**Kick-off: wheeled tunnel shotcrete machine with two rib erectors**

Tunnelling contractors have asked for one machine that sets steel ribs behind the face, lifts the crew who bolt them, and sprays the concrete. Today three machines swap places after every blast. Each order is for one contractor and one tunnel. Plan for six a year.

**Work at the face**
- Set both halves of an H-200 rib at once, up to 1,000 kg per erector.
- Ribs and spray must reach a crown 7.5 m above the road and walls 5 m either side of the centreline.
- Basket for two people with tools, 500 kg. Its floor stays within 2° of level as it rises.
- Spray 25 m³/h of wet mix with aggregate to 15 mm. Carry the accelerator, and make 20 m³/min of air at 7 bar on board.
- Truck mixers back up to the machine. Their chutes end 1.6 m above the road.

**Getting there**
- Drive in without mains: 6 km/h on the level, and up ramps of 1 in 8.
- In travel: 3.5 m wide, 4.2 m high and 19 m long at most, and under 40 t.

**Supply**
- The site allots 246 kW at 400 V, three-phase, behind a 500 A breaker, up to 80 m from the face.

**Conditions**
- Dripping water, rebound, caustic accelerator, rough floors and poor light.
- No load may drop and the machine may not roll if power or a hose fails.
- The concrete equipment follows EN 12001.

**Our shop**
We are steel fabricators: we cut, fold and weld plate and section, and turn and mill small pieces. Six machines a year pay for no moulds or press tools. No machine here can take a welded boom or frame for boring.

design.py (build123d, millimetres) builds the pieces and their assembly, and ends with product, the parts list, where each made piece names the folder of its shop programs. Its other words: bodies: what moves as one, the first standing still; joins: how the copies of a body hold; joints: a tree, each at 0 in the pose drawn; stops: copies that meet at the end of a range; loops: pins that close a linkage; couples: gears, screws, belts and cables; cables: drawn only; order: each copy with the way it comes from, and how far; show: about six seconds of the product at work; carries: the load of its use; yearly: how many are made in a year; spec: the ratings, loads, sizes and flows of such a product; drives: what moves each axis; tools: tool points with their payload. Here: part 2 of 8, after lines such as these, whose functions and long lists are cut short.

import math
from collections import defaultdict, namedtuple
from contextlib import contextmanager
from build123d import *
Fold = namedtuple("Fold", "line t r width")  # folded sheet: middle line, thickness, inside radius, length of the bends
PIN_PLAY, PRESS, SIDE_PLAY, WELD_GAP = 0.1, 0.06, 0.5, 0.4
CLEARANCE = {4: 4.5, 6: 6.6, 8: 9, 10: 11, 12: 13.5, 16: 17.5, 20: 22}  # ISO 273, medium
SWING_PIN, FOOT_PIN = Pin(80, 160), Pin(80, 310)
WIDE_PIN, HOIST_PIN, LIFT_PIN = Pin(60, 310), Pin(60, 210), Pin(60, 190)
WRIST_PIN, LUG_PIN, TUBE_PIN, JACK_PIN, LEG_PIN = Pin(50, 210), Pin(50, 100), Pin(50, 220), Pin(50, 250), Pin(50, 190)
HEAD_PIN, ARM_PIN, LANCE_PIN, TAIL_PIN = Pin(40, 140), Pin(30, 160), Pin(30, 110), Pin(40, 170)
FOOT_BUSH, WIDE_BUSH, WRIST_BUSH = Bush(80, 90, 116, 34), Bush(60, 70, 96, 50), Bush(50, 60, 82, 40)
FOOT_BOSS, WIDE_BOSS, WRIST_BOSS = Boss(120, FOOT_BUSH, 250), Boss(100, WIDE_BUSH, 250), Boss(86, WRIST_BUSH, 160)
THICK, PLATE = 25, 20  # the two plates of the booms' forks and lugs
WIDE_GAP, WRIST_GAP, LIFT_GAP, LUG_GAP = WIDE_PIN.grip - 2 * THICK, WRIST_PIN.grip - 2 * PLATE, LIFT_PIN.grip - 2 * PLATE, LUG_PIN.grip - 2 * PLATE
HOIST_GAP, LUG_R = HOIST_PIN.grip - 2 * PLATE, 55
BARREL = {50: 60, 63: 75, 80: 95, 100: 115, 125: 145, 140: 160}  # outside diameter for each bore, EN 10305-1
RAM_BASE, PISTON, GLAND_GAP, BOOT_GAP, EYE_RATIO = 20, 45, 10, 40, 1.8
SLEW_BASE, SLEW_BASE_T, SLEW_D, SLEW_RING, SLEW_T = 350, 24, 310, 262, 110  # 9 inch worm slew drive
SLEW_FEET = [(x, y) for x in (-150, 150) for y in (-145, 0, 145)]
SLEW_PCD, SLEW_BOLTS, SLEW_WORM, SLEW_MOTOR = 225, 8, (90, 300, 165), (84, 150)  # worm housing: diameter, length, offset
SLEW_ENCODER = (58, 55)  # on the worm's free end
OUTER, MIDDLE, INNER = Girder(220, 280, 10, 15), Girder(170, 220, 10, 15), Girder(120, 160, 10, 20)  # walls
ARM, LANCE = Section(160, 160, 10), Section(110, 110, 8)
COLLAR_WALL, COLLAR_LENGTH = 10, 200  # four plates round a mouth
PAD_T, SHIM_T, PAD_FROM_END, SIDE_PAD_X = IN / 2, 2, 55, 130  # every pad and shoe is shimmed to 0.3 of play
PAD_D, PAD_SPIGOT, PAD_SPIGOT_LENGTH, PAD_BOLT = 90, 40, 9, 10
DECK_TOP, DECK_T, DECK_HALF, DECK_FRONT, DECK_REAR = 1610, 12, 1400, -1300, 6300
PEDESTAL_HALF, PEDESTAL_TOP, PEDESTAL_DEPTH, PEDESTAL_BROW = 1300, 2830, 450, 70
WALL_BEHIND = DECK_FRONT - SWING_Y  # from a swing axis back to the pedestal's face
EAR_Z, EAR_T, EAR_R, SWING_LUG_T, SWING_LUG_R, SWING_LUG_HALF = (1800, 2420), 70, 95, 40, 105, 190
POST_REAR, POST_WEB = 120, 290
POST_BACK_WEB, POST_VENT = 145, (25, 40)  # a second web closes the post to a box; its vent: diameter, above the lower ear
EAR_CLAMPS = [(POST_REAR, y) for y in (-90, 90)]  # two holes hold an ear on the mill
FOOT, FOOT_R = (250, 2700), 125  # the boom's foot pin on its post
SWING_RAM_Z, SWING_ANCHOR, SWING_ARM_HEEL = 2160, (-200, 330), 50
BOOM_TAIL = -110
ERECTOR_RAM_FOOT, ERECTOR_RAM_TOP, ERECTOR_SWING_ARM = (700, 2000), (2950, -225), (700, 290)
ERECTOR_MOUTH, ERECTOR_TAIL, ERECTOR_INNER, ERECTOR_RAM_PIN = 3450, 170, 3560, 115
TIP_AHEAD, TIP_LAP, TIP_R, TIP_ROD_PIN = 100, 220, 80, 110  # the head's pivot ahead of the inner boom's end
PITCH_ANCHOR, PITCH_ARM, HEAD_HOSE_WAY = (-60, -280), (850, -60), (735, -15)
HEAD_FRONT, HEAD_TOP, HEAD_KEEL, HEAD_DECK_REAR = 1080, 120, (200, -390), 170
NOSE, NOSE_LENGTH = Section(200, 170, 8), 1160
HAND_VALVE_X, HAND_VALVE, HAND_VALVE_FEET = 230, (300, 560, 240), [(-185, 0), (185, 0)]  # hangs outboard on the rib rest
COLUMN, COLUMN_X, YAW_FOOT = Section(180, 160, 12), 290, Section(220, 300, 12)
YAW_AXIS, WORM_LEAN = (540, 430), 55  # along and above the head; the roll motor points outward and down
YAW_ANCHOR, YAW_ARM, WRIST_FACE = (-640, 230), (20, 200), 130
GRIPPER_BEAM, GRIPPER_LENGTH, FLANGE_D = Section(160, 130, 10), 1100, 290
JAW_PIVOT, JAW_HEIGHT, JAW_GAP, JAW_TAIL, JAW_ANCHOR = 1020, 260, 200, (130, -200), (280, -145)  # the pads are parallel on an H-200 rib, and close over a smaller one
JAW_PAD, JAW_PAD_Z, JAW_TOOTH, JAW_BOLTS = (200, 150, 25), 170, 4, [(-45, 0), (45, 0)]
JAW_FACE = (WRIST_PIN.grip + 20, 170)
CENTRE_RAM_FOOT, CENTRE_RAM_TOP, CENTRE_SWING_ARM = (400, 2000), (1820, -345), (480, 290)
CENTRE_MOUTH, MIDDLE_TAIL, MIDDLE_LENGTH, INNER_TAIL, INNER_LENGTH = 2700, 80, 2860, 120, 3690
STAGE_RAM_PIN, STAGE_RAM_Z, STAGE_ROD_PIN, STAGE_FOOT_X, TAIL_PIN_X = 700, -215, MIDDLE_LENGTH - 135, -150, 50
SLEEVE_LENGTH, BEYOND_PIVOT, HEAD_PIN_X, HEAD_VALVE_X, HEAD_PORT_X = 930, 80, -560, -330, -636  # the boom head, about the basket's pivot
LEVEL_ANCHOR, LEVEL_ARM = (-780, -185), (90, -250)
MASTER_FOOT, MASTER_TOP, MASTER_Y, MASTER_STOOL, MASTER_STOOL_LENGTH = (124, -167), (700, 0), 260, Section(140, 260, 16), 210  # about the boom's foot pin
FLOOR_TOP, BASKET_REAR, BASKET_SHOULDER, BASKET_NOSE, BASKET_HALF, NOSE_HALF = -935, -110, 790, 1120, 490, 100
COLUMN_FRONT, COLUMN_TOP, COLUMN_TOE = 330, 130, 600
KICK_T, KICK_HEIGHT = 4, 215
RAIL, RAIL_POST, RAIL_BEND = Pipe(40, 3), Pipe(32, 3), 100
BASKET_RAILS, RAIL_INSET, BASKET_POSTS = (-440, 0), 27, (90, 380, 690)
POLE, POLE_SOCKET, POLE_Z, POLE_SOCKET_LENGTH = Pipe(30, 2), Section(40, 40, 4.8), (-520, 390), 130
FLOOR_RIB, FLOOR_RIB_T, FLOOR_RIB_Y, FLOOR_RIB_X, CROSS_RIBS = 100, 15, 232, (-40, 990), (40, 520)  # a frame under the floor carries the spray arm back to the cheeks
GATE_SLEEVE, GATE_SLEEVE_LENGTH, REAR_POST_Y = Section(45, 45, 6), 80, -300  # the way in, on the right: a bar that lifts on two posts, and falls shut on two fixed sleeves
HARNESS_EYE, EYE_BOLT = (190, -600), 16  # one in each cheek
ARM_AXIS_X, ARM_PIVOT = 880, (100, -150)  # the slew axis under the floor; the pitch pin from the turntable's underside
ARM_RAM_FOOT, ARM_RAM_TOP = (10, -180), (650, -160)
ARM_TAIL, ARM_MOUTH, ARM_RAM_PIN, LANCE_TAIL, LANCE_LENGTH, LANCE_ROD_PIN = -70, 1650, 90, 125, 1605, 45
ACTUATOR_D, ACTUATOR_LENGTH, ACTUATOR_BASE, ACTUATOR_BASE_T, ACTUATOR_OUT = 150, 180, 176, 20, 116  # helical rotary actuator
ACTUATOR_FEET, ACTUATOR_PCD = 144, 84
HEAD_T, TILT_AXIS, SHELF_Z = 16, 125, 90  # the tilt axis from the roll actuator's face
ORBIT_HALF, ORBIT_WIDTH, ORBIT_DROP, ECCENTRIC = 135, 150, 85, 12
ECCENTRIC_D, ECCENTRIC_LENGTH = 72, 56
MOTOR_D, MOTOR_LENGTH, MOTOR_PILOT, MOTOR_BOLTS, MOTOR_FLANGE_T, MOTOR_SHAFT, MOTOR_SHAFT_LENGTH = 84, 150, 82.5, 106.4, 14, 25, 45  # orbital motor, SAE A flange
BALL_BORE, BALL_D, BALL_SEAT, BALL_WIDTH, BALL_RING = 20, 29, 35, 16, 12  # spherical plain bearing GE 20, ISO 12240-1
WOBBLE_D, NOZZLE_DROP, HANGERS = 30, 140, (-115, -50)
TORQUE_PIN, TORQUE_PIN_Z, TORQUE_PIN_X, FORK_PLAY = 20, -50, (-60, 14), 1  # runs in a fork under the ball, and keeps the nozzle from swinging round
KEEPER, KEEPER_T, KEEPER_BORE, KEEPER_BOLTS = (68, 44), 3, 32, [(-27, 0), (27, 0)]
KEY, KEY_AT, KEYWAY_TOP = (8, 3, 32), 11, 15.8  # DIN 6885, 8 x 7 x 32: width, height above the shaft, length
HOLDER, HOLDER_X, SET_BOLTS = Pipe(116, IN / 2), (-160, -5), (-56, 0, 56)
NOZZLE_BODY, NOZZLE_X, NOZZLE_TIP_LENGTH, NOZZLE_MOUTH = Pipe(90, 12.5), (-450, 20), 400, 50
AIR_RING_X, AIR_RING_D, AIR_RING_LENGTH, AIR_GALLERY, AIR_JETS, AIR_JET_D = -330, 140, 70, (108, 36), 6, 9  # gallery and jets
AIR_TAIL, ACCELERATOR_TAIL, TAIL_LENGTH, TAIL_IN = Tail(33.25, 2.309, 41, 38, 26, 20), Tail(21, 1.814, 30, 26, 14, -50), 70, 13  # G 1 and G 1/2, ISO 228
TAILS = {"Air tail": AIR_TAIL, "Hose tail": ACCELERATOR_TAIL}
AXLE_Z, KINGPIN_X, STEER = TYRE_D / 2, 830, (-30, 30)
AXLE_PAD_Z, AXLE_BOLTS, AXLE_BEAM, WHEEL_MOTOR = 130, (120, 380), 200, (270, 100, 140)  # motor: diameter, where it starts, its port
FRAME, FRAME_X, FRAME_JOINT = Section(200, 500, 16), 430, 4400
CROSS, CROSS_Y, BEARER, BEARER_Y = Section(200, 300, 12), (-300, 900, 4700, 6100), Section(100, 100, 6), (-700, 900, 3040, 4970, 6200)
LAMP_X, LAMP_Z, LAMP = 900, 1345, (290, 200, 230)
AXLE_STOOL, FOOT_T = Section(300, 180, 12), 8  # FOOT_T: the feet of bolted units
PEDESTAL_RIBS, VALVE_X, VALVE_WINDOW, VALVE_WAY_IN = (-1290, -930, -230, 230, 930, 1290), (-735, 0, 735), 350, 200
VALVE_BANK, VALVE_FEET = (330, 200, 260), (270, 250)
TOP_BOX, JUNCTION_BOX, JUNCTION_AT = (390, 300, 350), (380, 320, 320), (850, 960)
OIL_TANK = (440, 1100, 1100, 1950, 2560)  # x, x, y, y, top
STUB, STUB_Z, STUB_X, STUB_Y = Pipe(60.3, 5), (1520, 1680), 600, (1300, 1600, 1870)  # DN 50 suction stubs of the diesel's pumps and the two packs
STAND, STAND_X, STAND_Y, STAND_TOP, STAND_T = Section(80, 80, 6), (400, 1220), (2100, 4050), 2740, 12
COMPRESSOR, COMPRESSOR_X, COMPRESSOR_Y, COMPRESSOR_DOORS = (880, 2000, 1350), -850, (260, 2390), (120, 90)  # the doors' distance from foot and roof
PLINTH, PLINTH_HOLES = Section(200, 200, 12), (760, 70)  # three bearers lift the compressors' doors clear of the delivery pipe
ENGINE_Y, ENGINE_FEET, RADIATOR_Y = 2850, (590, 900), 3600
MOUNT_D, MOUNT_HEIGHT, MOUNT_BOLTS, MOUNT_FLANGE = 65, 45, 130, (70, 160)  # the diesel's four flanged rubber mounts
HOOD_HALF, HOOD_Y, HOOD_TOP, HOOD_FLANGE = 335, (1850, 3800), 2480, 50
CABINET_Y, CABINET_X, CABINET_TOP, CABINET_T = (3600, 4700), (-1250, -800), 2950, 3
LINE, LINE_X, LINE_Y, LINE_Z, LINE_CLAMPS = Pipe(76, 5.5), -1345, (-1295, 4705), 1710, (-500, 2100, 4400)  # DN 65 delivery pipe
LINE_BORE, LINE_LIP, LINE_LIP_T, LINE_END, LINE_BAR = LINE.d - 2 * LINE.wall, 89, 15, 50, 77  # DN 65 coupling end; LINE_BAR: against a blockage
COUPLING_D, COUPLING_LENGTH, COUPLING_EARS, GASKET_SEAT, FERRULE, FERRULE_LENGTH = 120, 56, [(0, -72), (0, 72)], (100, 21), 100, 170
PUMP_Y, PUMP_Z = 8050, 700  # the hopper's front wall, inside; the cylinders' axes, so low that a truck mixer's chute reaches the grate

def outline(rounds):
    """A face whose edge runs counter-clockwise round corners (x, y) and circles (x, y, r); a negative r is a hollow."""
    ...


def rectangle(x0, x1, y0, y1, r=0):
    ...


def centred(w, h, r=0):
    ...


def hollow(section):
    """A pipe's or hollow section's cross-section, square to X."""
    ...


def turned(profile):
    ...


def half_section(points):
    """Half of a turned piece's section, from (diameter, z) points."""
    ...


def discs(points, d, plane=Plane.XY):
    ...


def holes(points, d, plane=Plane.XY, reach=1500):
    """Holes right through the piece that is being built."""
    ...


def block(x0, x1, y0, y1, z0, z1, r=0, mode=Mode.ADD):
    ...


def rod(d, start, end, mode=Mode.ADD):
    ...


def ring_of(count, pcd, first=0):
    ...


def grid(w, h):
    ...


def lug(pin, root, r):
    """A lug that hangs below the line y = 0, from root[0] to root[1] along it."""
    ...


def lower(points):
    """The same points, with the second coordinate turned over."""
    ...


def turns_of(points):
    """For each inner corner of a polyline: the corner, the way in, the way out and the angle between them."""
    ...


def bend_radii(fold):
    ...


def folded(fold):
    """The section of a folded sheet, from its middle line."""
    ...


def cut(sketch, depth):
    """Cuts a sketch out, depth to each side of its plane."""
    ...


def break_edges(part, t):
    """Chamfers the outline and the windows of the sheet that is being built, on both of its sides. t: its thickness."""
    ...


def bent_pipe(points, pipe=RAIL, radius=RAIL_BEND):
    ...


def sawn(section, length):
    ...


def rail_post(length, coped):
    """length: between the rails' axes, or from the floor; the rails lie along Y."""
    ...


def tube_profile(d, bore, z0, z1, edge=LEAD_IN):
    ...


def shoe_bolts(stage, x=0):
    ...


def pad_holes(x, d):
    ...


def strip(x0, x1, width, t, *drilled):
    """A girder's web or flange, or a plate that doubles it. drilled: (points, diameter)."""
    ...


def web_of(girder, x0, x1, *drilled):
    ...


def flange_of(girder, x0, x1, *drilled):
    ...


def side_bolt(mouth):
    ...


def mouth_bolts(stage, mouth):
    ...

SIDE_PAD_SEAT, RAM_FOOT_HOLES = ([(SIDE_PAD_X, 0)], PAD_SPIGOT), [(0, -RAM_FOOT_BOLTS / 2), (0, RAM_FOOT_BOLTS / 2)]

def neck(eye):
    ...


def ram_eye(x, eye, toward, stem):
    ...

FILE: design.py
def make_rod(ram):
    """Drawn closed, in the barrel's frame."""
    start = neck(ram.rear) + RAM_BASE
    with BuildPart() as part:
        rod(ram.bore - 0.2, (start, 0, 0), (start + PISTON, 0, 0))
        rod(ram.rod, (start, 0, 0), (ram.closed - neck(ram.front), 0, 0))
        ram_eye(ram.closed, ram.front, -1, ram.rod)
    return part.part


def make_guard(ram):
    """A ribbed boot on the rod's end that runs over the barrel."""
    end, inside, ribs = ram.closed - neck(ram.front) - BOOT_GAP, BARREL[ram.bore] + 4, ram.guard // 50
    skin = [(inside + (8 if k % 2 else 18), end - ram.guard + ram.guard * k / (2 * ribs)) for k in range(2 * ribs + 1)]
    with BuildPart() as guard:
        revolve(outline([(z, d / 2) for d, z in [(inside, end - ram.guard), (inside, end - 6), (ram.rod - PRESS, end - 6), (ram.rod - PRESS, end), *skin[::-1]]]), Axis.X)
    return guard.part


SLEW_RING_HOLES = ring_of(SLEW_BOLTS, SLEW_PCD, 180 / SLEW_BOLTS)


def make_slew_drive_housing():
    """Stands on z = 0; the worm lies along X, between its encoder and its orbital motor."""
    worm_d, worm_length, worm_y = SLEW_WORM
    z = SLEW_BASE_T + worm_d / 2 - 10
    with BuildPart() as housing:
        extrude(centred(SLEW_BASE, SLEW_BASE, 25), SLEW_BASE_T)
        rod(SLEW_D, (0, 0, 0), (0, 0, SLEW_T - 10))
        rod(worm_d - 12, (-worm_length / 2 + 45, worm_y, z), (worm_length / 2 - 45, worm_y, z))
        rod(worm_d - 30, (0, worm_y, z + 4), (worm_length / 2 + 30, worm_y, z + 4))
        rod(SLEW_MOTOR[0], (worm_length / 2 + 30, worm_y, z + 4), (worm_length / 2 + 30 + SLEW_MOTOR[1], worm_y, z + 4))
        rod(SLEW_ENCODER[0], (0, worm_y, z), (45 - worm_length / 2 - SLEW_ENCODER[1], worm_y, z))
        rod(SLEW_RING + 0.2, (0, 0, 60), (0, 0, SLEW_T), Mode.SUBTRACT)
        rod(SLEW_RING + 20.2, (0, 0, 30), (0, 0, 60), Mode.SUBTRACT)
        extrude(discs(SLEW_FEET, 16), SLEW_BASE_T, mode=Mode.SUBTRACT)
    return housing.part


def make_slew_drive_ring():
    with BuildPart() as ring:
        rod(SLEW_RING, (0, 0, 30.1), (0, 0, SLEW_T))
        rod(SLEW_RING + 20, (0, 0, 30.1), (0, 0, 59.9))
        extrude(discs(SLEW_RING_HOLES, 16, Plane.XY.offset(SLEW_T)), -30, mode=Mode.SUBTRACT)
    return ring.part


# ================================================================ pedestal and swing posts
def make_swing_lug():
    with BuildPart() as part:
        extrude(outline([(-WALL_BEHIND, -SWING_LUG_HALF), (0, 0, SWING_LUG_R), (-WALL_BEHIND, SWING_LUG_HALF)]), SWING_LUG_T / 2, both=True)
        holes([(0, 0)], SWING_PIN.d)
    return part.part


def make_anchor_lug():
    """Holds a swing cylinder's rod on the pedestal."""
    reach = WALL_BEHIND + SWING_ANCHOR[0]
    with BuildPart() as part:
        extrude(outline([(-reach, -75), (0, 0, LUG_R), (-reach, 75)]), PLATE / 2, both=True)
        holes([(0, 0)], LUG_PIN.d)
    return part.part


def make_post_ear():
    half = WIDE_GAP / 2
    with BuildPart() as ear:
        extrude(outline([(0, 0, EAR_R), (POST_REAR, -half), (POST_WEB + 30, -half), (POST_WEB + 30, half), (POST_REAR, half)]), EAR_T / 2, both=True)
        holes([(0, 0)], FOOT_BUSH.seat)
        holes(EAR_CLAMPS, CLEARANCE[6])
    return ear.part


def make_post_web():
    height = EAR_Z[1] - EAR_Z[0] - EAR_T
    with BuildPart() as web:
        extrude(centred(WIDE_GAP, height), THICK / 2, both=True)
        holes([(0, POST_VENT[1] - height / 2)], POST_VENT[0])
    return web.part


def post_cheek(ram_foot):
    bottom = EAR_Z[0] - EAR_T / 2 - 15
    with BuildPart() as cheek:
        extrude(outline([(POST_REAR, bottom), (POST_WEB + 50, bottom), (*ram_foot, 85), (*FOOT, FOOT_R), (POST_REAR, EAR_Z[1] + EAR_T)]), THICK / 2, both=True)
        holes([FOOT], FOOT_PIN.d)
        holes([ram_foot], WIDE_PIN.d)
    return cheek.part


def make_erector_cheek():
    return post_cheek(ERECTOR_RAM_FOOT)


def swing_arm(pin, toe):
    """Stands out from a post's cheek for the swing cylinder's barrel, and reaches back over both webs."""
    cheek = WIDE_PIN.grip / 2
    with BuildPart() as arm:
        extrude(outline([(POST_BACK_WEB - 10, cheek), (toe, cheek), (*pin, LUG_R + 5), (POST_BACK_WEB, cheek + SWING_ARM_HEEL)]), PLATE / 2, both=True)
        holes([pin], LIFT_PIN.d)
    return arm.part


def make_erector_swing_arm():
    return swing_arm(ERECTOR_SWING_ARM, 650)


# ================================================================ erector booms
def make_erector_outer_boom():
    """One of the girder's two webs."""
    return web_of(OUTER, BOOM_TAIL, ERECTOR_MOUTH, ([(0, 0)], FOOT_BOSS.d), ([(ERECTOR_RAM_PIN, 0)], TUBE_PIN.d), side_bolt(ERECTOR_MOUTH))


def make_erector_outer_flange():
    return flange_of(OUTER, BOOM_TAIL, ERECTOR_MOUTH, mouth_bolts(MIDDLE, ERECTOR_MOUTH))


def make_erector_inner_boom():
    return web_of(MIDDLE, 0, ERECTOR_INNER, SIDE_PAD_SEAT, ([(ERECTOR_INNER - TIP_ROD_PIN, 0)], WRIST_PIN.d))


def make_erector_inner_flange():
    return flange_of(MIDDLE, 0, ERECTOR_INNER, (shoe_bolts(MIDDLE, PAD_FROM_END), PAD_BOLT))


def make_tip_plate():
    """On each side of the inner boom's end; the head's pivot is at the origin."""
    rear, edge = -TIP_AHEAD - TIP_LAP, MIDDLE.h / 2 - 30
    with BuildPart() as plate:
        extrude(outline([(rear, -edge), (*PITCH_ANCHOR, LUG_R), (0, 0, TIP_R), (rear, edge)]), PLATE / 2, both=True)
        holes([(0, 0)], WIDE_BOSS.d)
        holes([PITCH_ANCHOR, (-TIP_AHEAD - TIP_ROD_PIN, 0)], WRIST_PIN.d)
    return plate.part


KEEL_END = (HEAD_FRONT, -NOSE.h / 2 - 60)
KEEL_SLOPE = math.degrees(math.atan2(KEEL_END[1] - HEAD_KEEL[1], KEEL_END[0] - HEAD_KEEL[0]))


def make_head_side():
    with BuildPart() as side:
        extrude(outline([(0, 0, TIP_R + 10), HEAD_KEEL, KEEL_END, (HEAD_FRONT, HEAD_TOP), (HEAD_DECK_REAR, HEAD_TOP)]), THICK / 2, both=True)
        holes([(0, 0), PITCH_ARM], WIDE_PIN.d)
        holes([HEAD_HOSE_WAY], 70)
    return side.part


def make_head_deck():
    with BuildPart() as deck:
        extrude(rectangle(HEAD_DECK_REAR, HEAD_FRONT, -WIDE_PIN.grip / 2 + 10, WIDE_PIN.grip / 2 - 10), PLATE / 2, both=True)
    return deck.part


KEEL_T = 10


def make_head_keel():
    with BuildPart() as keel:
        extrude(rectangle(0, math.floor(math.dist(HEAD_KEEL, KEEL_END) / 10) * 10, -WIDE_PIN.grip / 2 + 10, WIDE_PIN.grip / 2 - 10), KEEL_T / 2, both=True)
    return keel.part


def make_head_front():
    with BuildPart() as front:
        extrude(rectangle(-WIDE_PIN.grip / 2 + 10, WIDE_PIN.grip / 2 - 10, KEEL_END[1], HEAD_TOP + PLATE), PLATE / 2, both=True)
    return front.part


def make_rib_rest():
    """Carries a half rib while the machine travels."""
    with BuildPart() as rest:
        extrude(hollow(NOSE), NOSE_LENGTH)
        cut(discs([(HAND_VALVE_X + x, y) for x, y in HAND_VALVE_FEET], 12, Plane.XZ.offset(-NOSE.w / 2)), 20)
    return rest.part


def make_rib_rest_end():
    with BuildPart() as end:
        extrude(centred(NOSE.w + 20, NOSE.h + 20, 15), KEEL_T / 2, both=True)
    return end.part


YAW_LUG_Z = (YAW_AXIS[1] - WIDE_GAP / 2 - THICK / 2, YAW_AXIS[1] + WIDE_GAP / 2 + THICK / 2)


def make_yaw_foot():
    with BuildPart() as foot:
        extrude(hollow(YAW_FOOT), YAW_LUG_Z[0] - THICK / 2 - HEAD_TOP - PLATE)
    return foot.part


def make_yaw_column():
    with BuildPart() as column:
        extrude(hollow(COLUMN), WIDE_GAP)
    return column.part


def make_yaw_lug():
    """The yaw axis is at the origin; its tail anchors the yaw cylinder."""
    x = COLUMN_X - YAW_AXIS[0]
    with BuildPart() as part:
        extrude(outline([(x - 80, -100, 25), (x + 190, -100, 25), (0, 0, 75), (x + 190, 100, 25), (*YAW_ANCHOR, 62)]), THICK / 2, both=True)
        holes([(0, 0), YAW_ANCHOR], WIDE_PIN.d)
    return part.part


def make_wrist_ear():
    with BuildPart() as ear:
        extrude(outline([(0, 0, 75), (WRIST_FACE, -110), (WRIST_FACE, SLEW_BASE / 2 - 15), (*YAW_ARM, LUG_R)]), PLATE / 2, both=True)
        holes([(0, 0)], WIDE_BOSS.d)
        holes([YAW_ARM], WRIST_PIN.d)
    return ear.part


def make_slew_seat():
    with BuildPart() as seat:
        extrude(centred(SLEW_BASE + 10, SLEW_BASE + 10, 30), PLATE / 2, both=True)
        holes(SLEW_FEET, CLEARANCE[16])
    return seat.part


def make_slew_flange():
    with BuildPart() as flange:
        extrude(discs([(0, 0)], FLANGE_D), PLATE / 2, both=True)
        holes(SLEW_RING_HOLES, CLEARANCE[16])
    return flange.part


def make_gripper_beam():
    with BuildPart() as beam:
        extrude(hollow(GRIPPER_BEAM), GRIPPER_LENGTH)
        holes([(JAW_PIVOT, 0)], WRIST_BOSS.d, Plane.XZ)
    return beam.part


JAW_FRONT = 10  # the moving jaw's face plate begins so far behind its pivot
FIXED_JAW_X = JAW_PIVOT - JAW_FRONT - JAW_GAP - 2 * (PLATE + JAW_PAD[2])


def make_fixed_jaw():
    with BuildPart() as jaw:
        extrude(outline([(-260, -30), (0, -30), (0, JAW_HEIGHT), (-50, JAW_HEIGHT), (-260, GRIPPER_BEAM.h / 2)]), PLATE / 2, both=True)
    return jaw.part


def make_moving_jaw():
    with BuildPart() as jaw:
        extrude(outline([(0, 0, 62), (*JAW_TAIL, LUG_R), (150, 0, -40), (90, JAW_HEIGHT - 40), (30, JAW_HEIGHT + 30), (-JAW_FRONT, JAW_HEIGHT), (-JAW_FRONT, 80)]), PLATE / 2, both=True)
        holes([(0, 0), JAW_TAIL], WRIST_PIN.d)
    return jaw.part


JAW_COVER = Fold([(-6, JAW_HEIGHT - 4), (29, JAW_HEIGHT + 23), (82, JAW_HEIGHT - 38), (135, -110)], 6, 10, WRIST_GAP)
JAW_RIB, JAW_KEY_HOLE = (310, 24, 12), 48  # the cover's holes pass a socket for the pad's bolts
JAW_BACK = Plane(sum(map(Vector, JAW_COVER.line[2:]), Vector(0, 0, WRIST_GAP)) / 2, x_dir=Vector(JAW_COVER.line[3]) - Vector(JAW_COVER.line[2]), z_dir=(0, 0, 1))


def make_jaw_cover():
    """Closes the moving jaw's tip and back against rebound."""
    with BuildPart() as cover:
        extrude(folded(JAW_COVER), JAW_COVER.width)
        back = Plane(JAW_BACK.origin, x_dir=JAW_BACK.x_dir, z_dir=JAW_BACK.y_dir)
        along = (JAW_PAD_Z - back.origin.Y) / back.x_dir.Y
        cut(discs([(along, y) for y, _ in JAW_BOLTS], JAW_KEY_HOLE, back), JAW_COVER.t)
    return cover.part


def make_jaw_rib():
    length, height, t = JAW_RIB
    with BuildPart() as rib:
        extrude(outline([(-length / 2, 0), (length / 2, 0), (length / 2 - height, height), (4 * height - length / 2, height)]), t / 2, both=True)
    return rib.part


def make_jaw_face():
    with BuildPart() as face:
        extrude(centred(*JAW_FACE, 10), PLATE / 2, both=True)
        holes(JAW_BOLTS, CLEARANCE[16])
    return face.part


JAW_GROOVE, JAW_GROOVES = 12, [20 * k for k in range(-3, 4)]


def make_jaw_pad():
    """Hardened, with ridges that bite the rib's flange."""
    w, h, t = JAW_PAD
    with BuildPart() as pad:
        extrude(centred(w, h), t)
        for y in JAW_GROOVES:
            block(-w, w, y - JAW_GROOVE / 2, y + JAW_GROOVE / 2, t - JAW_TOOTH, t, mode=Mode.SUBTRACT)
        holes(JAW_BOLTS, 16)
    return pad.part


def ram_lug(drop):
    with BuildPart() as part:
        extrude(lug((0, -drop), (-58, 58), 48), PLATE / 2, both=True)
        holes([(0, -drop)], LUG_PIN.d)
    return part.part


# ================================================================ central boom
HEAD_HALF, ARM_LUG_DROP = INNER.h / 2 + COLLAR_WALL, -ARM_RAM_TOP[1] - ARM.h / 2


def make_centre_cheek():
    return post_cheek(CENTRE_RAM_FOOT)


def make_centre_swing_arm():
    return swing_arm(CENTRE_SWING_ARM, 430)


def make_centre_outer_boom():
    return web_of(OUTER, BOOM_TAIL, CENTRE_MOUTH, ([(0, 0)], FOOT_BOSS.d), side_bolt(CENTRE_MOUTH))


def make_centre_outer_flange():
    return flange_of(OUTER, BOOM_TAIL, CENTRE_MOUTH, mouth_bolts(MIDDLE, CENTRE_MOUTH))


def make_master_stool():
    return sawn(MASTER_STOOL, MASTER_STOOL_LENGTH)


def boom_lug(z, root):
    with BuildPart() as part:
        extrude(lug((0, z + OUTER.h / 2), root, 62), PLATE / 2, both=True)
        holes([(0, z + OUTER.h / 2)], LIFT_PIN.d)
    return part.part


def make_erector_lift_lug():
    return boom_lug(ERECTOR_RAM_TOP[1], (-220, 280))


def make_centre_lift_lug():
    return boom_lug(CENTRE_RAM_TOP[1], (-130, 200))


def make_stage_lug():
    return boom_lug(STAGE_RAM_Z, (-110, 110))


def make_collar_lug():
    return ram_lug(-STAGE_RAM_Z - MIDDLE.h / 2 - COLLAR_WALL)


def make_arm_lug():
    return ram_lug(ARM_LUG_DROP)


def make_middle_boom():
    return web_of(MIDDLE, 0, MIDDLE_LENGTH, SIDE_PAD_SEAT, ([(TAIL_PIN_X, 0)], TAIL_PIN.d), side_bolt(MIDDLE_LENGTH))


def make_middle_flange():
    return flange_of(MIDDLE, 0, MIDDLE_LENGTH, (shoe_bolts(MIDDLE, PAD_FROM_END), PAD_BOLT), mouth_bolts(INNER, MIDDLE_LENGTH))


BASKET_PIVOT, HEAD_SPAN, HEAD_PORT = INNER_LENGTH - BEYOND_PIVOT, (BEYOND_PIVOT - SLEEVE_LENGTH, BEYOND_PIVOT - 20), 26


def make_centre_inner_boom():
    return web_of(INNER, 0, INNER_LENGTH, SIDE_PAD_SEAT, ([(BASKET_PIVOT, 0)], WRIST_BOSS.d), ([(BASKET_PIVOT + HEAD_PIN_X, 0)], HEAD_PIN.d))


def make_centre_inner_flange():
    return flange_of(INNER, 0, INNER_LENGTH, (shoe_bolts(INNER, PAD_FROM_END), PAD_BOLT), ([(BASKET_PIVOT + HEAD_PORT_X, 0)], HEAD_PORT))


HEAD_VALVE, HEAD_VALVE_FEET = (330, 130, 150), [(-190, 0), (190, 0)]


def make_boom_head():
    """Doubles each web at the inner boom's end; the basket's pivot is at the origin."""
    return strip(*HEAD_SPAN, INNER.h, COLLAR_WALL, ([(0, 0)], WRIST_BOSS.d), ([(HEAD_PIN_X, 0)], HEAD_PIN.d))


def make_boom_head_cap():
    return strip(*HEAD_SPAN, INNER.w + 2 * COLLAR_WALL, COLLAR_WALL, ([(HEAD_VALVE_X + x, y) for x, y in HEAD_VALVE_FEET], 10), ([(HEAD_PORT_X, 0)], HEAD_PORT))


# ================================================================ basket
def basket_edge(inset):
    """One half of the basket's plan, from the column round to the nose, inset from the floor's edge."""
    slant = math.atan2(BASKET_HALF - NOSE_HALF, BASKET_NOSE - BASKET_SHOULDER)
    return [(BASKET_REAR + inset, WRIST_PIN.grip / 2), (BASKET_REAR + inset, BASKET_HALF - inset), (BASKET_SHOULDER - inset * math.tan(slant / 2), BASKET_HALF - inset),
            (BASKET_NOSE - inset, NOSE_HALF - inset * math.tan(math.pi / 4 - slant / 2))]


KICK_PLATE = Fold([*basket_edge(KICK_T / 2 + 4), (BASKET_NOSE - KICK_T / 2 - 4, 1)], KICK_T, 20, KICK_HEIGHT)
BASKET_HOOP = [*basket_edge(RAIL_INSET), *lower(basket_edge(RAIL_INSET))[::-1]]


def make_basket_floor():
    edge = basket_edge(0)[1:]
    with BuildPart() as floor:
        extrude(outline([*lower(edge), *edge[::-1]]), PLATE / 2, both=True)
        break_edges(floor, PLATE)
        holes([(ARM_AXIS_X - x, y) for x, y in SLEW_FEET], CLEARANCE[16])
    return floor.part


def make_floor_rib():
    rear, front = FLOOR_RIB_X
    with BuildPart() as rib:
        extrude(outline([(rear, 0), (rear, -30), (CROSS_RIBS[0] - 15, -FLOOR_RIB), (front - 170, -FLOOR_RIB), (front, -30), (front, 0)]), FLOOR_RIB_T / 2, both=True)
    return rib.part


def make_cross_rib():
    return flat(FLOOR_RIB_T / 2 - FLOOR_RIB_Y, FLOOR_RIB_Y - FLOOR_RIB_T / 2, -FLOOR_RIB, 0, FLOOR_RIB_T)


def make_basket_cheek():
    with BuildPart() as cheek:
        extrude(outline([(BASKET_REAR, FLOOR_TOP), (COLUMN_TOE, FLOOR_TOP), (COLUMN_TOE, FLOOR_TOP + 40), (COLUMN_FRONT + 100, FLOOR_TOP + 280, -100),
                         (COLUMN_FRONT - 60, COLUMN_TOP - 60, 60), (BASKET_REAR + 40, COLUMN_TOP - 40, 40)]), PLATE / 2, both=True)
        holes([(0, 0), LEVEL_ARM], WRIST_PIN.d)
        holes([HARNESS_EYE], EYE_BOLT)
    return cheek.part


REMOTE, REMOTE_FEET, REMOTE_Z = (150, 260, 130), [(0, -150), (0, 150)], -150


def make_basket_web():
    with BuildPart() as web:
        extrude(rectangle(-WRIST_GAP / 2, WRIST_GAP / 2, FLOOR_TOP, COLUMN_TOP - 70), KEEL_T / 2, both=True)
        holes([(x, REMOTE_Z + y) for x, y in REMOTE_FEET], 10)
    return web.part


def make_kick_plate():
    with BuildPart() as plate:
        extrude(folded(KICK_PLATE), KICK_PLATE.width)
    return plate.part


def make_basket_rail():
    return bent_pipe(BASKET_HOOP)


GATE_X, GATE_Y, GATE_Z = (BASKET_POSTS[0], BASKET_POSTS[-1]), RAIL_INSET - BASKET_HALF, BASKET_RAILS[0] + GATE_SLEEVE_LENGTH / 2
GATE_LIFT = BASKET_RAILS[1] - RAIL.d / 2 - GATE_Z - GATE_SLEEVE_LENGTH
KNEE_RAIL = [*BASKET_HOOP[:-2], (GATE_X[1] + GATE_SLEEVE.h / 2, GATE_Y)]


def make_knee_rail():
    return bent_pipe(KNEE_RAIL)


def make_gate_post():
    return rail_post(BASKET_RAILS[1] - FLOOR_TOP, 1)


def make_gate_sleeve():
    return sawn(GATE_SLEEVE, GATE_SLEEVE_LENGTH)


def make_gate_bar():
    return sawn(RAIL_POST, GATE_X[1] - GATE_X[0] - GATE_SLEEVE.h)


def make_lower_basket_post():
    return rail_post(BASKET_RAILS[0] - FLOOR_TOP, 1)


def make_upper_basket_post():
    return rail_post(BASKET_RAILS[1] - BASKET_RAILS[0], 2)


def make_pole_socket():
    return sawn(POLE_SOCKET, POLE_SOCKET_LENGTH)


def make_warning_pole():
    return sawn(POLE, POLE_Z[1] - POLE_Z[0])


# ================================================================ spray arm
def make_turntable():
    with BuildPart() as table:
        extrude(centred(SLEW_BASE - 20, SLEW_BASE - 20, 40), PLATE / 2, both=True)
        holes(SLEW_RING_HOLES, CLEARANCE[16])
    return table.part


def make_arm_fork():
    """The arm's pitch pin is at the origin."""
    top = -ARM_PIVOT[1]
    with BuildPart() as fork:
        extrude(outline([(*ARM_RAM_FOOT, 58), (0, 0, 72), (20, top), (-ARM_PIVOT[0] - 110, top)]), THICK / 2, both=True)
        holes([(0, 0), ARM_RAM_FOOT], WIDE_PIN.d)
    return fork.part


def make_spray_arm():
    with BuildPart() as arm:
        extrude(Pos(ARM_TAIL) * hollow(ARM), ARM_MOUTH - ARM_TAIL)
        holes([(0, 0)], WIDE_BOSS.d, Plane.XZ)
        holes([(ARM_RAM_PIN, 0)], ARM_PIN.d, Plane.XZ)
        pad_holes(ARM_MOUTH - PAD_FROM_END, CLEARANCE[PAD_BOLT])
    return arm.part


def make_lance():
    with BuildPart() as lance:
        extrude(hollow(LANCE), LANCE_LENGTH)
        pad_holes(PAD_FROM_END, PAD_SPIGOT)
        holes([(LANCE_LENGTH - LANCE_ROD_PIN, 0)], LANCE_PIN.d, Plane.XZ)
    return lance.part


ACTUATOR_HOLES, ACTUATOR_RING = grid(ACTUATOR_FEET, ACTUATOR_FEET), ring_of(4, ACTUATOR_PCD, 45)


def make_lance_end():
    with BuildPart() as end:
        extrude(centred(ACTUATOR_BASE + 8, ACTUATOR_BASE + 8, 16), HEAD_T / 2, both=True)
        holes(ACTUATOR_HOLES, CLEARANCE[12])
    return end.part


def make_roll_plate():
    with BuildPart() as plate:
        extrude(outline([(0, 0, 68), (ACTUATOR_BASE / 2, SHELF_Z), (-ACTUATOR_BASE / 2, SHELF_Z)]), HEAD_T / 2, both=True)
        holes(ACTUATOR_RING, CLEARANCE[12])
    return plate.part


def make_tilt_shelf():
    half = ACTUATOR_BASE / 2 + 6
    with BuildPart() as shelf:
        extrude(outline([(-TILT_AXIS, -half), (half - 16, 16 - half, 16), (half - 16, half - 16, 16), (-TILT_AXIS, half)]), HEAD_T / 2, both=True)
        holes(ACTUATOR_HOLES, CLEARANCE[12])
    return shelf.part


def make_orbit_bridge():
    with BuildPart() as bridge:
        extrude(centred(2 * ORBIT_HALF + 16, ORBIT_WIDTH, 8), HEAD_T / 2, both=True)
        holes(ACTUATOR_RING, CLEARANCE[12])
    return bridge.part


MOTOR_HOLES = [(-MOTOR_BOLTS / 2, 0), (MOTOR_BOLTS / 2, 0)]


def make_orbit_motor_leg():
    half = ORBIT_WIDTH / 2 - 4
    with BuildPart() as leg:
        extrude(outline([(-half, ORBIT_DROP), (20 - half, -34, 20), (half - 20, -34, 20), (half, ORBIT_DROP)]), HEAD_T / 2, both=True)
        holes([(0, 0)], MOTOR_PILOT + 0.5)
        holes(MOTOR_HOLES, 12)
    return leg.part


def make_orbit_ball_leg():
    slot = TORQUE_PIN + FORK_PLAY
    with BuildPart() as leg:
        extrude(outline([(-60, ORBIT_DROP), (-36, -10), (-30, TORQUE_PIN_Z - 16), (30, TORQUE_PIN_Z - 16), (36, -10), (60, ORBIT_DROP)]), BALL_RING / 2, both=True)
        cut(outline([(0, TORQUE_PIN_Z + 5, slot / 2), (0, 2 * TORQUE_PIN_Z, slot / 2)]), BALL_RING)
        holes([(0, 0)], BALL_SEAT)
        holes(KEEPER_BOLTS, 6)
    return leg.part


def make_ball_keeper():
    with BuildPart() as keeper:
        extrude(centred(*KEEPER, 8), KEEPER_T / 2, both=True)
        holes([(0, 0)], KEEPER_BORE)
        holes(KEEPER_BOLTS, CLEARANCE[6])
    return keeper.part


def make_torque_pin():
    with BuildPart() as pin:
        rod(TORQUE_PIN, (TORQUE_PIN_X[0], 0, 0), (TORQUE_PIN_X[1], 0, 0))
    return pin.part


def keyway(z0, z1):
    """In the bore for a motor's shaft, on the side of -Y. It runs out into the set screw's hole."""
    block(-KEY[0] / 2, KEY[0] / 2, -KEYWAY_TOP, 0, z0, z1, mode=Mode.SUBTRACT)


ECCENTRIC_START = -ORBIT_HALF + HEAD_T  # along the orbit's axis
BALL_X = ORBIT_HALF - HEAD_T / 2
CRANK_X = ECCENTRIC_START + ECCENTRIC_LENGTH - BALL_RING / 2
WOBBLE_LENGTH, WOBBLE_ANGLE = math.hypot(BALL_X - CRANK_X, ECCENTRIC), math.degrees(math.atan2(ECCENTRIC, BALL_X - CRANK_X))
MOTOR_SEAT_DEPTH, SET_SCREW_AT, BALL_RELIEF = MOTOR_SHAFT_LENGTH - HEAD_T + 3, 24, 6

def make_eccentric():
    with BuildPart() as part:
        revolve(half_section(tube_profile(ECCENTRIC_D, 0, 0, ECCENTRIC_LENGTH)), Axis.Z)
        rod(MOTOR_SHAFT, (0, 0, 0), (0, 0, MOTOR_SEAT_DEPTH), Mode.SUBTRACT)
        rod(BALL_SEAT, (0, ECCENTRIC, ECCENTRIC_LENGTH), (0, ECCENTRIC, ECCENTRIC_LENGTH - BALL_RING), Mode.SUBTRACT)
        rod(BALL_D + 1, (0, ECCENTRIC, ECCENTRIC_LENGTH), (0, ECCENTRIC, ECCENTRIC_LENGTH - BALL_RING - BALL_RELIEF), Mode.SUBTRACT)
        rod(8, (0, 0, SET_SCREW_AT), (0, -ECCENTRIC_D, SET_SCREW_AT), Mode.SUBTRACT)
        keyway(0, SET_SCREW_AT + 4)
    return part.part


def wobble_profile():
    d, shoulder, end = BALL_BORE - 0.04, BALL_WIDTH / 2, WOBBLE_LENGTH
    half = [(0, shoulder), (d - 2, shoulder), (d, shoulder - 1), (d, -shoulder), (24, -shoulder), (24, -shoulder - 6), (WOBBLE_D, -shoulder - 9)]
    return [(d, -end - z) for d, z in half] + half[::-1]


def make_wobble_rod():
    """Between the fixed ball, at the origin, and the eccentric's."""
    with BuildPart() as part:
        revolve(half_section(wobble_profile()), Axis.Z)
    return part.part


def make_nozzle_hanger():
    with BuildPart() as hanger:
        extrude(outline([(0, 0, 30), (0, -NOZZLE_DROP, HOLDER.d / 2 + 14)]), 12 / 2, both=True)
        holes([(0, 0)], WOBBLE_D + WELD_GAP)
        holes([(0, TORQUE_PIN_Z)], TORQUE_PIN + WELD_GAP)
        holes([(0, -NOZZLE_DROP)], HOLDER.d + WELD_GAP)
    return hanger.part


HOLDER_MIDDLE, JET_MOUTH = sum(HOLDER_X) / 2, NOZZLE_X[1] + LINE_END + NOZZLE_TIP_LENGTH


def make_nozzle_holder():
    with BuildPart() as holder:
        extrude(Pos(HOLDER_X[0]) * hollow(HOLDER), HOLDER_X[1] - HOLDER_X[0])
        cut(discs([(HOLDER_MIDDLE + x, 0) for x in SET_BOLTS], 12, Plane.XY.offset(-HOLDER.d / 2)), HOLDER.d / 3)
    return holder.part


def make_nozzle_body():
    with BuildPart() as body:
        extrude(Pos(NOZZLE_X[0]) * hollow(NOZZLE_BODY), NOZZLE_X[1] - NOZZLE_X[0])
        for y, z in ring_of(AIR_JETS, NOZZLE_BODY.d + 2):
            rod(AIR_JET_D, (AIR_RING_X, y / 2, z / 2), (AIR_RING_X, y, z), Mode.SUBTRACT)
    return body.part


AIR_RING_PROFILE = tube_profile(AIR_RING_D, NOZZLE_BODY.d + WELD_GAP, -AIR_RING_LENGTH / 2, AIR_RING_LENGTH / 2, 4)


def make_air_ring():
    """Air and accelerator enter its gallery, and go through the jets into the concrete."""
    with BuildPart() as ring:
        revolve(half_section(AIR_RING_PROFILE), Axis.Z)
        rod(AIR_GALLERY[0], (0, 0, -AIR_GALLERY[1] / 2), (0, 0, AIR_GALLERY[1] / 2), Mode.SUBTRACT)
        for tail in TAILS.values():
            rod(tail.thread, (0, 0, 0), Vector(0, -AIR_RING_D).rotate(Axis.Z, tail.angle), Mode.SUBTRACT)
    return ring.part


# ================================================================ bought for the spray head
def make_rotary_actuator_case():
    with BuildPart() as case:
        extrude(centred(ACTUATOR_BASE, ACTUATOR_BASE, 14), ACTUATOR_BASE_T)
        rod(ACTUATOR_D, (0, 0, 0), (0, 0, ACTUATOR_LENGTH - 8))
        block(-30, 30, 0, ACTUATOR_D / 2 + 12, 50, 130)
        rod(ACTUATOR_OUT + 0.2, (0, 0, 110), (0, 0, ACTUATOR_LENGTH), Mode.SUBTRACT)
        rod(ACTUATOR_OUT + 14.2, (0, 0, 110), (0, 0, 130), Mode.SUBTRACT)
        cut(discs(ACTUATOR_HOLES, 12), ACTUATOR_BASE_T)
    return case.part


def make_rotary_actuator_shaft():
    with BuildPart() as shaft:
        rod(ACTUATOR_OUT, (0, 0, 110.1), (0, 0, ACTUATOR_LENGTH))
        rod(ACTUATOR_OUT + 14, (0, 0, 110.1), (0, 0, 129.9))
        cut(discs(ACTUATOR_RING, 12, Plane.XY.offset(ACTUATOR_LENGTH)), 26)
    return shaft.part


def make_orbital_motor_case():
    """The flange seats on z = 0 and the shaft points to +Z."""
    with BuildPart() as case:
        extrude(outline([(-MOTOR_BOLTS / 2, 0, 14), (0, 0, 48), (MOTOR_BOLTS / 2, 0, 14), (0, 0, 48)]), -MOTOR_FLANGE_T)
        rod(MOTOR_PILOT, (0, 0, 0), (0, 0, 6))
        rod(MOTOR_D - 10, (0, 0, 0), (0, 0, -MOTOR_LENGTH))
        block(-MOTOR_D / 2 + 8, MOTOR_D / 2 - 8, -MOTOR_D / 2, MOTOR_D / 2, -MOTOR_LENGTH + 10, -50, 12)
        rod(MOTOR_SHAFT + 0.2, (0, 0, 6), (0, 0, -50), Mode.SUBTRACT)
        rod(MOTOR_SHAFT + 14.2, (0, 0, -30), (0, 0, -50), Mode.SUBTRACT)
        holes(MOTOR_HOLES, CLEARANCE[12])
    return case.part


def make_orbital_motor_shaft():
    with BuildPart() as shaft:
        rod(MOTOR_SHAFT - 0.04, (0, 0, -49.9), (0, 0, MOTOR_SHAFT_LENGTH))
        rod(MOTOR_SHAFT + 14, (0, 0, -49.9), (0, 0, -30.1))
        block(0.02 - KEY[0] / 2, KEY[0] / 2 - 0.02, -MOTOR_SHAFT / 2 - KEY[1], 0, KEY_AT, KEY_AT + KEY[2])
    return shaft.part


def make_ball_seat():
    with BuildPart() as seat:
        Cylinder(BALL_SEAT / 2 + 0.01, BALL_RING)
        Sphere(BALL_D / 2 + 0.05, mode=Mode.SUBTRACT)
    return seat.part


def make_ball():
    with BuildPart() as ball:
        Sphere(BALL_D / 2)
        Box(BALL_D + 2, BALL_D + 2, BALL_WIDTH, mode=Mode.INTERSECT)
        holes([(0, 0)], BALL_BORE)
        chamfer(ball.edges().filter_by(GeomType.CIRCLE).sort_by(SortBy.RADIUS)[:2], 0.8)
    return ball.part


SET_SCREW_TOP = MOTOR_SHAFT / 2 + KEY[1] + 20  # its tip bears on the key


def make_set_screw():
    with BuildPart() as screw:
        rod(8, (0, 0, 0), (0, 0, -20))
        with BuildSketch():
            RegularPolygon(2, 6, major_radius=False)
        extrude(amount=-4.5, mode=Mode.SUBTRACT)
    return screw.part


def line_end(*rest):
    """A coupling end at z = 0, and what follows its neck."""
    return [(LINE_BORE, 0), (LINE_LIP - 2, 0), (LINE_LIP, 1), (LINE_LIP, LINE_LIP_T), (LINE.d, LINE_LIP_T), (LINE.d, LINE_END), *rest]


LINE_COLLAR_PROFILE = line_end((LINE_BORE, LINE_END))


def make_line_collar():
    return turned(LINE_COLLAR_PROFILE)


def make_hose_end():
    return turned(line_end((FERRULE, LINE_END), (FERRULE, FERRULE_LENGTH), (LINE_BORE, FERRULE_LENGTH)))


def make_nozzle_tip():
    return turned(line_end((84, LINE_END), (NOZZLE_MOUTH + 12, NOZZLE_TIP_LENGTH), (NOZZLE_MOUTH, NOZZLE_TIP_LENGTH), (LINE_BORE, LINE_END)))


COUPLING_EAR, COUPLING_GAP = 18, 0.5


def coupling_half(hole):
    """Hooks over the lips of two ends that meet at x = 0; it lies above z = 0."""
    half, (seat, width) = COUPLING_LENGTH / 2, GASKET_SEAT
    with BuildPart() as part:
        rod(COUPLING_D, (-half, 0, 0), (half, 0, 0))
        extrude(centred(30, 2 * COUPLING_EARS[1][1] + 28, 10), COUPLING_EAR)
        block(-half, half, -COUPLING_D, COUPLING_D, -COUPLING_D, COUPLING_GAP, mode=Mode.SUBTRACT)
        for d, reach in ((LINE.d + 0.4, half), (LINE_LIP, LINE_LIP_T + 0.05), (seat, width / 2)):
            rod(d, (-reach, 0, 0), (reach, 0, 0), Mode.SUBTRACT)
        holes(COUPLING_EARS, hole)
    return part.part


def make_hose_coupling():
    return coupling_half(12)


def make_coupling_cap():
    return coupling_half(CLEARANCE[12])


def make_coupling_gasket():
    return turned(tube_profile(GASKET_SEAT[0] + 1, LINE_LIP - 1, -9, 9))


def hose_tail(size):
    with BuildPart() as tail:
        with BuildSketch():
            RegularPolygon(size.flats / 2, 6, major_radius=False)
        extrude(amount=14)
        rod(size.thread, (0, 0, -TAIL_IN), (0, 0, 0))
        rod(size.barb, (0, 0, 0), (0, 0, TAIL_LENGTH))
        holes([(0, 0)], size.bore)
    return tail.part


def make_air_tail():
    return hose_tail(AIR_TAIL)


def make_hose_tail():
    return hose_tail(ACCELERATOR_TAIL)


def footed_box(size, feet, bolt, r=10):
    """A bought unit in a plain housing, on a base plate that reaches out to its bolts."""
    w, d, h = size
    across, along = (max(s, 2 * max(abs(p[k]) for p in feet) + 2.6 * bolt) for k, s in enumerate((w, d)))
    with BuildPart() as unit:
        extrude(centred(across, along, 6), FOOT_T)
        extrude(centred(w, d, r), h)
        holes(feet, CLEARANCE[bolt])
    return unit.part


def make_head_valve_bank():
    with BuildPart() as bank:
        add(footed_box(HEAD_VALVE, HEAD_VALVE_FEET, 10))
        for k in range(1, 8):  # the joints between its sections
            x = HEAD_VALVE[0] * (k / 8 - 0.5)
            block(x - 2, x + 2, -100, 100, 70, 200, mode=Mode.SUBTRACT)
    return bank.part


def make_hand_valve_bank():
    """The valves for an erector's head, in a guard that hangs toward -Y."""
    w, drop, depth = HAND_VALVE
    with BuildPart() as bank:
        add(footed_box((w, NOSE.h - 40, depth), HAND_VALVE_FEET, 12))
        extrude(outline([(w / 2 - 20, 45, 20), (20 - w / 2, 45, 20), (20 - w / 2, -drop / 2, 20), (w / 2 - 20, -drop / 2, 20)]), depth)
        block(30 - w / 2, w / 2 - 30, -drop, -drop / 2, 20, depth - 20, 40)
    return bank.part


def make_basket_controls():
    with BuildPart() as box:
        add(footed_box(REMOTE, REMOTE_FEET, 10))
        for x in (-40, 40):  # joysticks
            rod(14, (x, 60, REMOTE[2]), (x, 60, REMOTE[2] + 40))
            rod(30, (x, 60, REMOTE[2] + 40), (x, 60, REMOTE[2] + 70))
        rod(40, (0, -60, REMOTE[2]), (0, -60, REMOTE[2] + 30))  # stop button
        rod(24, (50, -60, REMOTE[2]), (50, -60, REMOTE[2] + 20))  # enabling switch
        rod(24, (-50, -60, REMOTE[2]), (-50, -60, REMOTE[2] + 12))  # key switch for the empty basket
    return box.part


def make_harness_eye():
    """DIN 580, M16."""
    with BuildPart() as eye:
        revolve(half_section([(0, -27), (EYE_BOLT, -27), (EYE_BOLT, 0), (35, 0), (35, 6), (20, 11), (0, 11)]), Axis.Z)
        with Locations(Pos(0, 0, 32) * Rot(90, 0, 0)):
            Torus(24.5, 7)
    return eye.part


# ================================================================ where the bought units are bolted down
Unit = namedtuple("Unit", "size feet bolt")
COMPRESSOR_UNIT, COMPRESSOR_Z = Unit(COMPRESSOR, grid(PLINTH_HOLES[0], COMPRESSOR[1] + 60), 16), DECK_TOP + PLINTH.h
PLINTH_Y = [sum(COMPRESSOR_Y) / 2 + k * (COMPRESSOR_Y[1] - COMPRESSOR_Y[0] - PLINTH_HOLES[1]) for k in (-1, 0, 1)]
VALVE_UNIT, WASHER, RADIATOR = Unit(VALVE_BANK, grid(*VALVE_FEET), 12), Unit((430, 780, 950), grid(360, 830), 12), Unit((600, 130, 780), grid(500, 180), 12)
ENGINE, EXTINGUISHER = Unit((480, 1000, 620), [(x, y + k * MOUNT_BOLTS / 2) for x, y in grid(*ENGINE_FEET) for k in (-1, 1)], 12), Unit((110, 110, 440), [(0, -80), (0, 80)], 12)
OIL_UNIT = Unit((OIL_TANK[1] - OIL_TANK[0], OIL_TANK[3] - OIL_TANK[2], OIL_TANK[4] - DECK_TOP), grid(560, OIL_TANK[3] - OIL_TANK[2] + 70), 12)
CABINET_UNIT = Unit((CABINET_X[1] - CABINET_X[0], CABINET_Y[1] - CABINET_Y[0], CABINET_TOP - DECK_TOP), grid(360, CABINET_Y[1] - CABINET_Y[0] + 70), 12)
HOOD_UNIT, CLAMP_UNIT = Unit(None, [(x * (HOOD_HALF + 35), y) for x in (-1, 1) for y in (-850, 0, 850)], 10), Unit((80, 60, 130), [(0, -60), (0, 60)], 12)
POWER_PACK, FUEL_TANK = Unit((440, 1150, 500), grid(420, 500), 12), Unit((560, 480, 560), grid(480, 530), 12)
DOSING_PUMP, WATER_UNIT = Unit((420, 620, 560), grid(360, 670), 12), Unit((550, 800, 600), grid(460, 850), 12)
SEAT, STEERING, HEADLAMP, JUNCTION = Unit((480, 460, 120), grid(520, 300), 8), Unit((130, 100, 90), grid(160, 70), 8), Unit(LAMP, [(-170, 0), (170, 0)], 12), Unit(JUNCTION_BOX, [(x * (JUNCTION_BOX[0] / 2 + 20), 100 * k) for x in (-1, 1) for k in (-1, 0, 1)], 12)
FILTER, BEACON, STOP, WORK_LAMP = Unit((170, 170, 190), [(-110, 0), (110, 0)], 8), Unit((100, 100, 150), [(0, -70), (0, 70)], 8), Unit((68, 68, 53), [(0, -50), (0, 50)], 6), Unit((230, 120, 190), [(-140, 0), (140, 0)], 12)
TOP_UNIT, VIBRATOR, SKID_FEET = Unit(TOP_BOX, [(-220, 0), (220, 0)], 12), Unit((130, 260, 150), grid(170, 120), 12), [(x, y) for x in (-1170, -560, -120) for y in (-310, 310)]
OIL_AT, CABINET_AT, HOOD_AT = (sum(OIL_TANK[:2]) / 2, sum(OIL_TANK[2:4]) / 2), (sum(CABINET_X) / 2, sum(CABINET_Y) / 2), (0, sum(HOOD_Y) / 2)
PEDESTAL_Y, WASHER_AT, EXTINGUISHER_AT, CHOCK_AT = DECK_FRONT + PEDESTAL_DEPTH / 2, (810, 3100), (1315, 3700), (1235, 1100)
COOLER, COOLER_AT = Unit((620, 300, 700), grid(500, 350), 12), (0, 4950)
ON_DECK = [(COOLER, COOLER_AT), *[(VALVE_UNIT, (x, PEDESTAL_Y)) for x in VALVE_X], (ENGINE, (0, ENGINE_Y)), (RADIATOR, (0, RADIATOR_Y)),
           (HOOD_UNIT, HOOD_AT), (OIL_UNIT, OIL_AT), (CABINET_UNIT, CABINET_AT), (WASHER, WASHER_AT), (EXTINGUISHER, EXTINGUISHER_AT), *[(CLAMP_UNIT, (LINE_X, y)) for y in LINE_CLAMPS]]
DOSING_AT, WATER_AT, PUMP_VALVE_AT = (1070, 7000), (-1070, 6900), (-1000, 7800)
ON_LOW_DECK = [(DOSING_PUMP, DOSING_AT), (WATER_UNIT, WATER_AT), (VALVE_UNIT, PUMP_VALVE_AT), (Unit(None, [(y, x) for x, y in SKID_FEET], 16), (0, PUMP_Y))]
PACK_AT, FUEL_AT = (950, 1640), (950, 2590)  # in a side box
TOP_AT, WORK_LAMP_AT = (60, PEDESTAL_Y - 60), [(-820, PEDESTAL_Y), (820, PEDESTAL_Y)]
STAND_INSET, DRAIN = STAND.w / 2 + 15, 30  # a drain under each hollow leg
STAND_BARS = (-480, 0, 480)  # under the tank, from its middle
STAND_LEGS = [(x, y) for x in (STAND_X[0] + STAND_INSET, STAND_X[1] - STAND_INSET) for y in (STAND_Y[0] + STAND_INSET, STAND_Y[1] - STAND_INSET)]
STUBS = [(STUB_X, y) for y in STUB_Y]
DECK_INSIDE, DECK_ENDS = DECK_HALF - DECK_T, (DECK_FRONT + DECK_T, DECK_REAR - DECK_T)


def feet_of(unit, at):
    return [(at[0] + x, at[1] + y) for x, y in unit.feet]


def tap_for(units, keep=lambda y: True):
    for unit, at in units:
        if points := [p for p in feet_of(unit, at) if keep(p[1])]:
            holes(points, unit.bolt)


def sheet(fold):
    with BuildPart() as part:
        extrude(folded(fold), fold.width)
    return part.part


def end_plate(fold, t):
    """Closes the end of a folded cover."""
    inset, line = fold.t / 2, fold.line
    rounds = [((p + (b - a).normalized() * (r + inset) / math.cos(math.radians(angle / 2))), r + inset) for (p, a, b, angle), r in zip(turns_of(line), bend_radii(fold))]
    with BuildPart() as part:
        extrude(outline([line[0], *[(c.X, c.Y, r) for c, r in rounds], line[-1]]), t / 2, both=True)
    return part.part


def flat(x0, x1, y0, y1, t, r=0):
    with BuildPart() as part:
        extrude(rectangle(x0, x1, y0, y1, r), t / 2, both=True)
    return part.part


# ================================================================ chassis
FRAME_INSIDE, FRAME_OUTSIDE, AXLE_SEAT_Z = FRAME_X - FRAME.w / 2, FRAME_X + FRAME.w / 2, AXLE_Z + AXLE_PAD_Z
PEDESTAL_REAR, TIE_X = DECK_FRONT + PEDESTAL_DEPTH, (FRAME_INSIDE - THICK / 2, FRAME_OUTSIDE + THICK / 2)
TIE_SPAN = (DECK_FRONT + THICK, PEDESTAL_REAR - HEAD_T)


def make_front_frame_rail():
    """The same piece serves both sides; the tips of the deck's bolts pass into it."""
    with BuildPart() as rail:
        extrude(hollow(FRAME), FRAME_JOINT - DECK_ENDS[0])
        for unit, at in ON_DECK:
            if feet := [(y - DECK_ENDS[0], math.copysign(FRAME_X, x) - x) for x, y in feet_of(unit, at) if FRAME_INSIDE < abs(x) < FRAME_OUTSIDE]:
                cut(discs(feet, CLEARANCE[unit.bolt], Plane.XY.offset(FRAME.h / 2)), 2 * FRAME.wall)
    return rail.part


def make_rear_frame_rail():
    return sawn(FRAME, DECK_ENDS[1] - FRAME_JOINT)


def make_cross_member():
    return sawn(CROSS, 2 * FRAME_INSIDE)
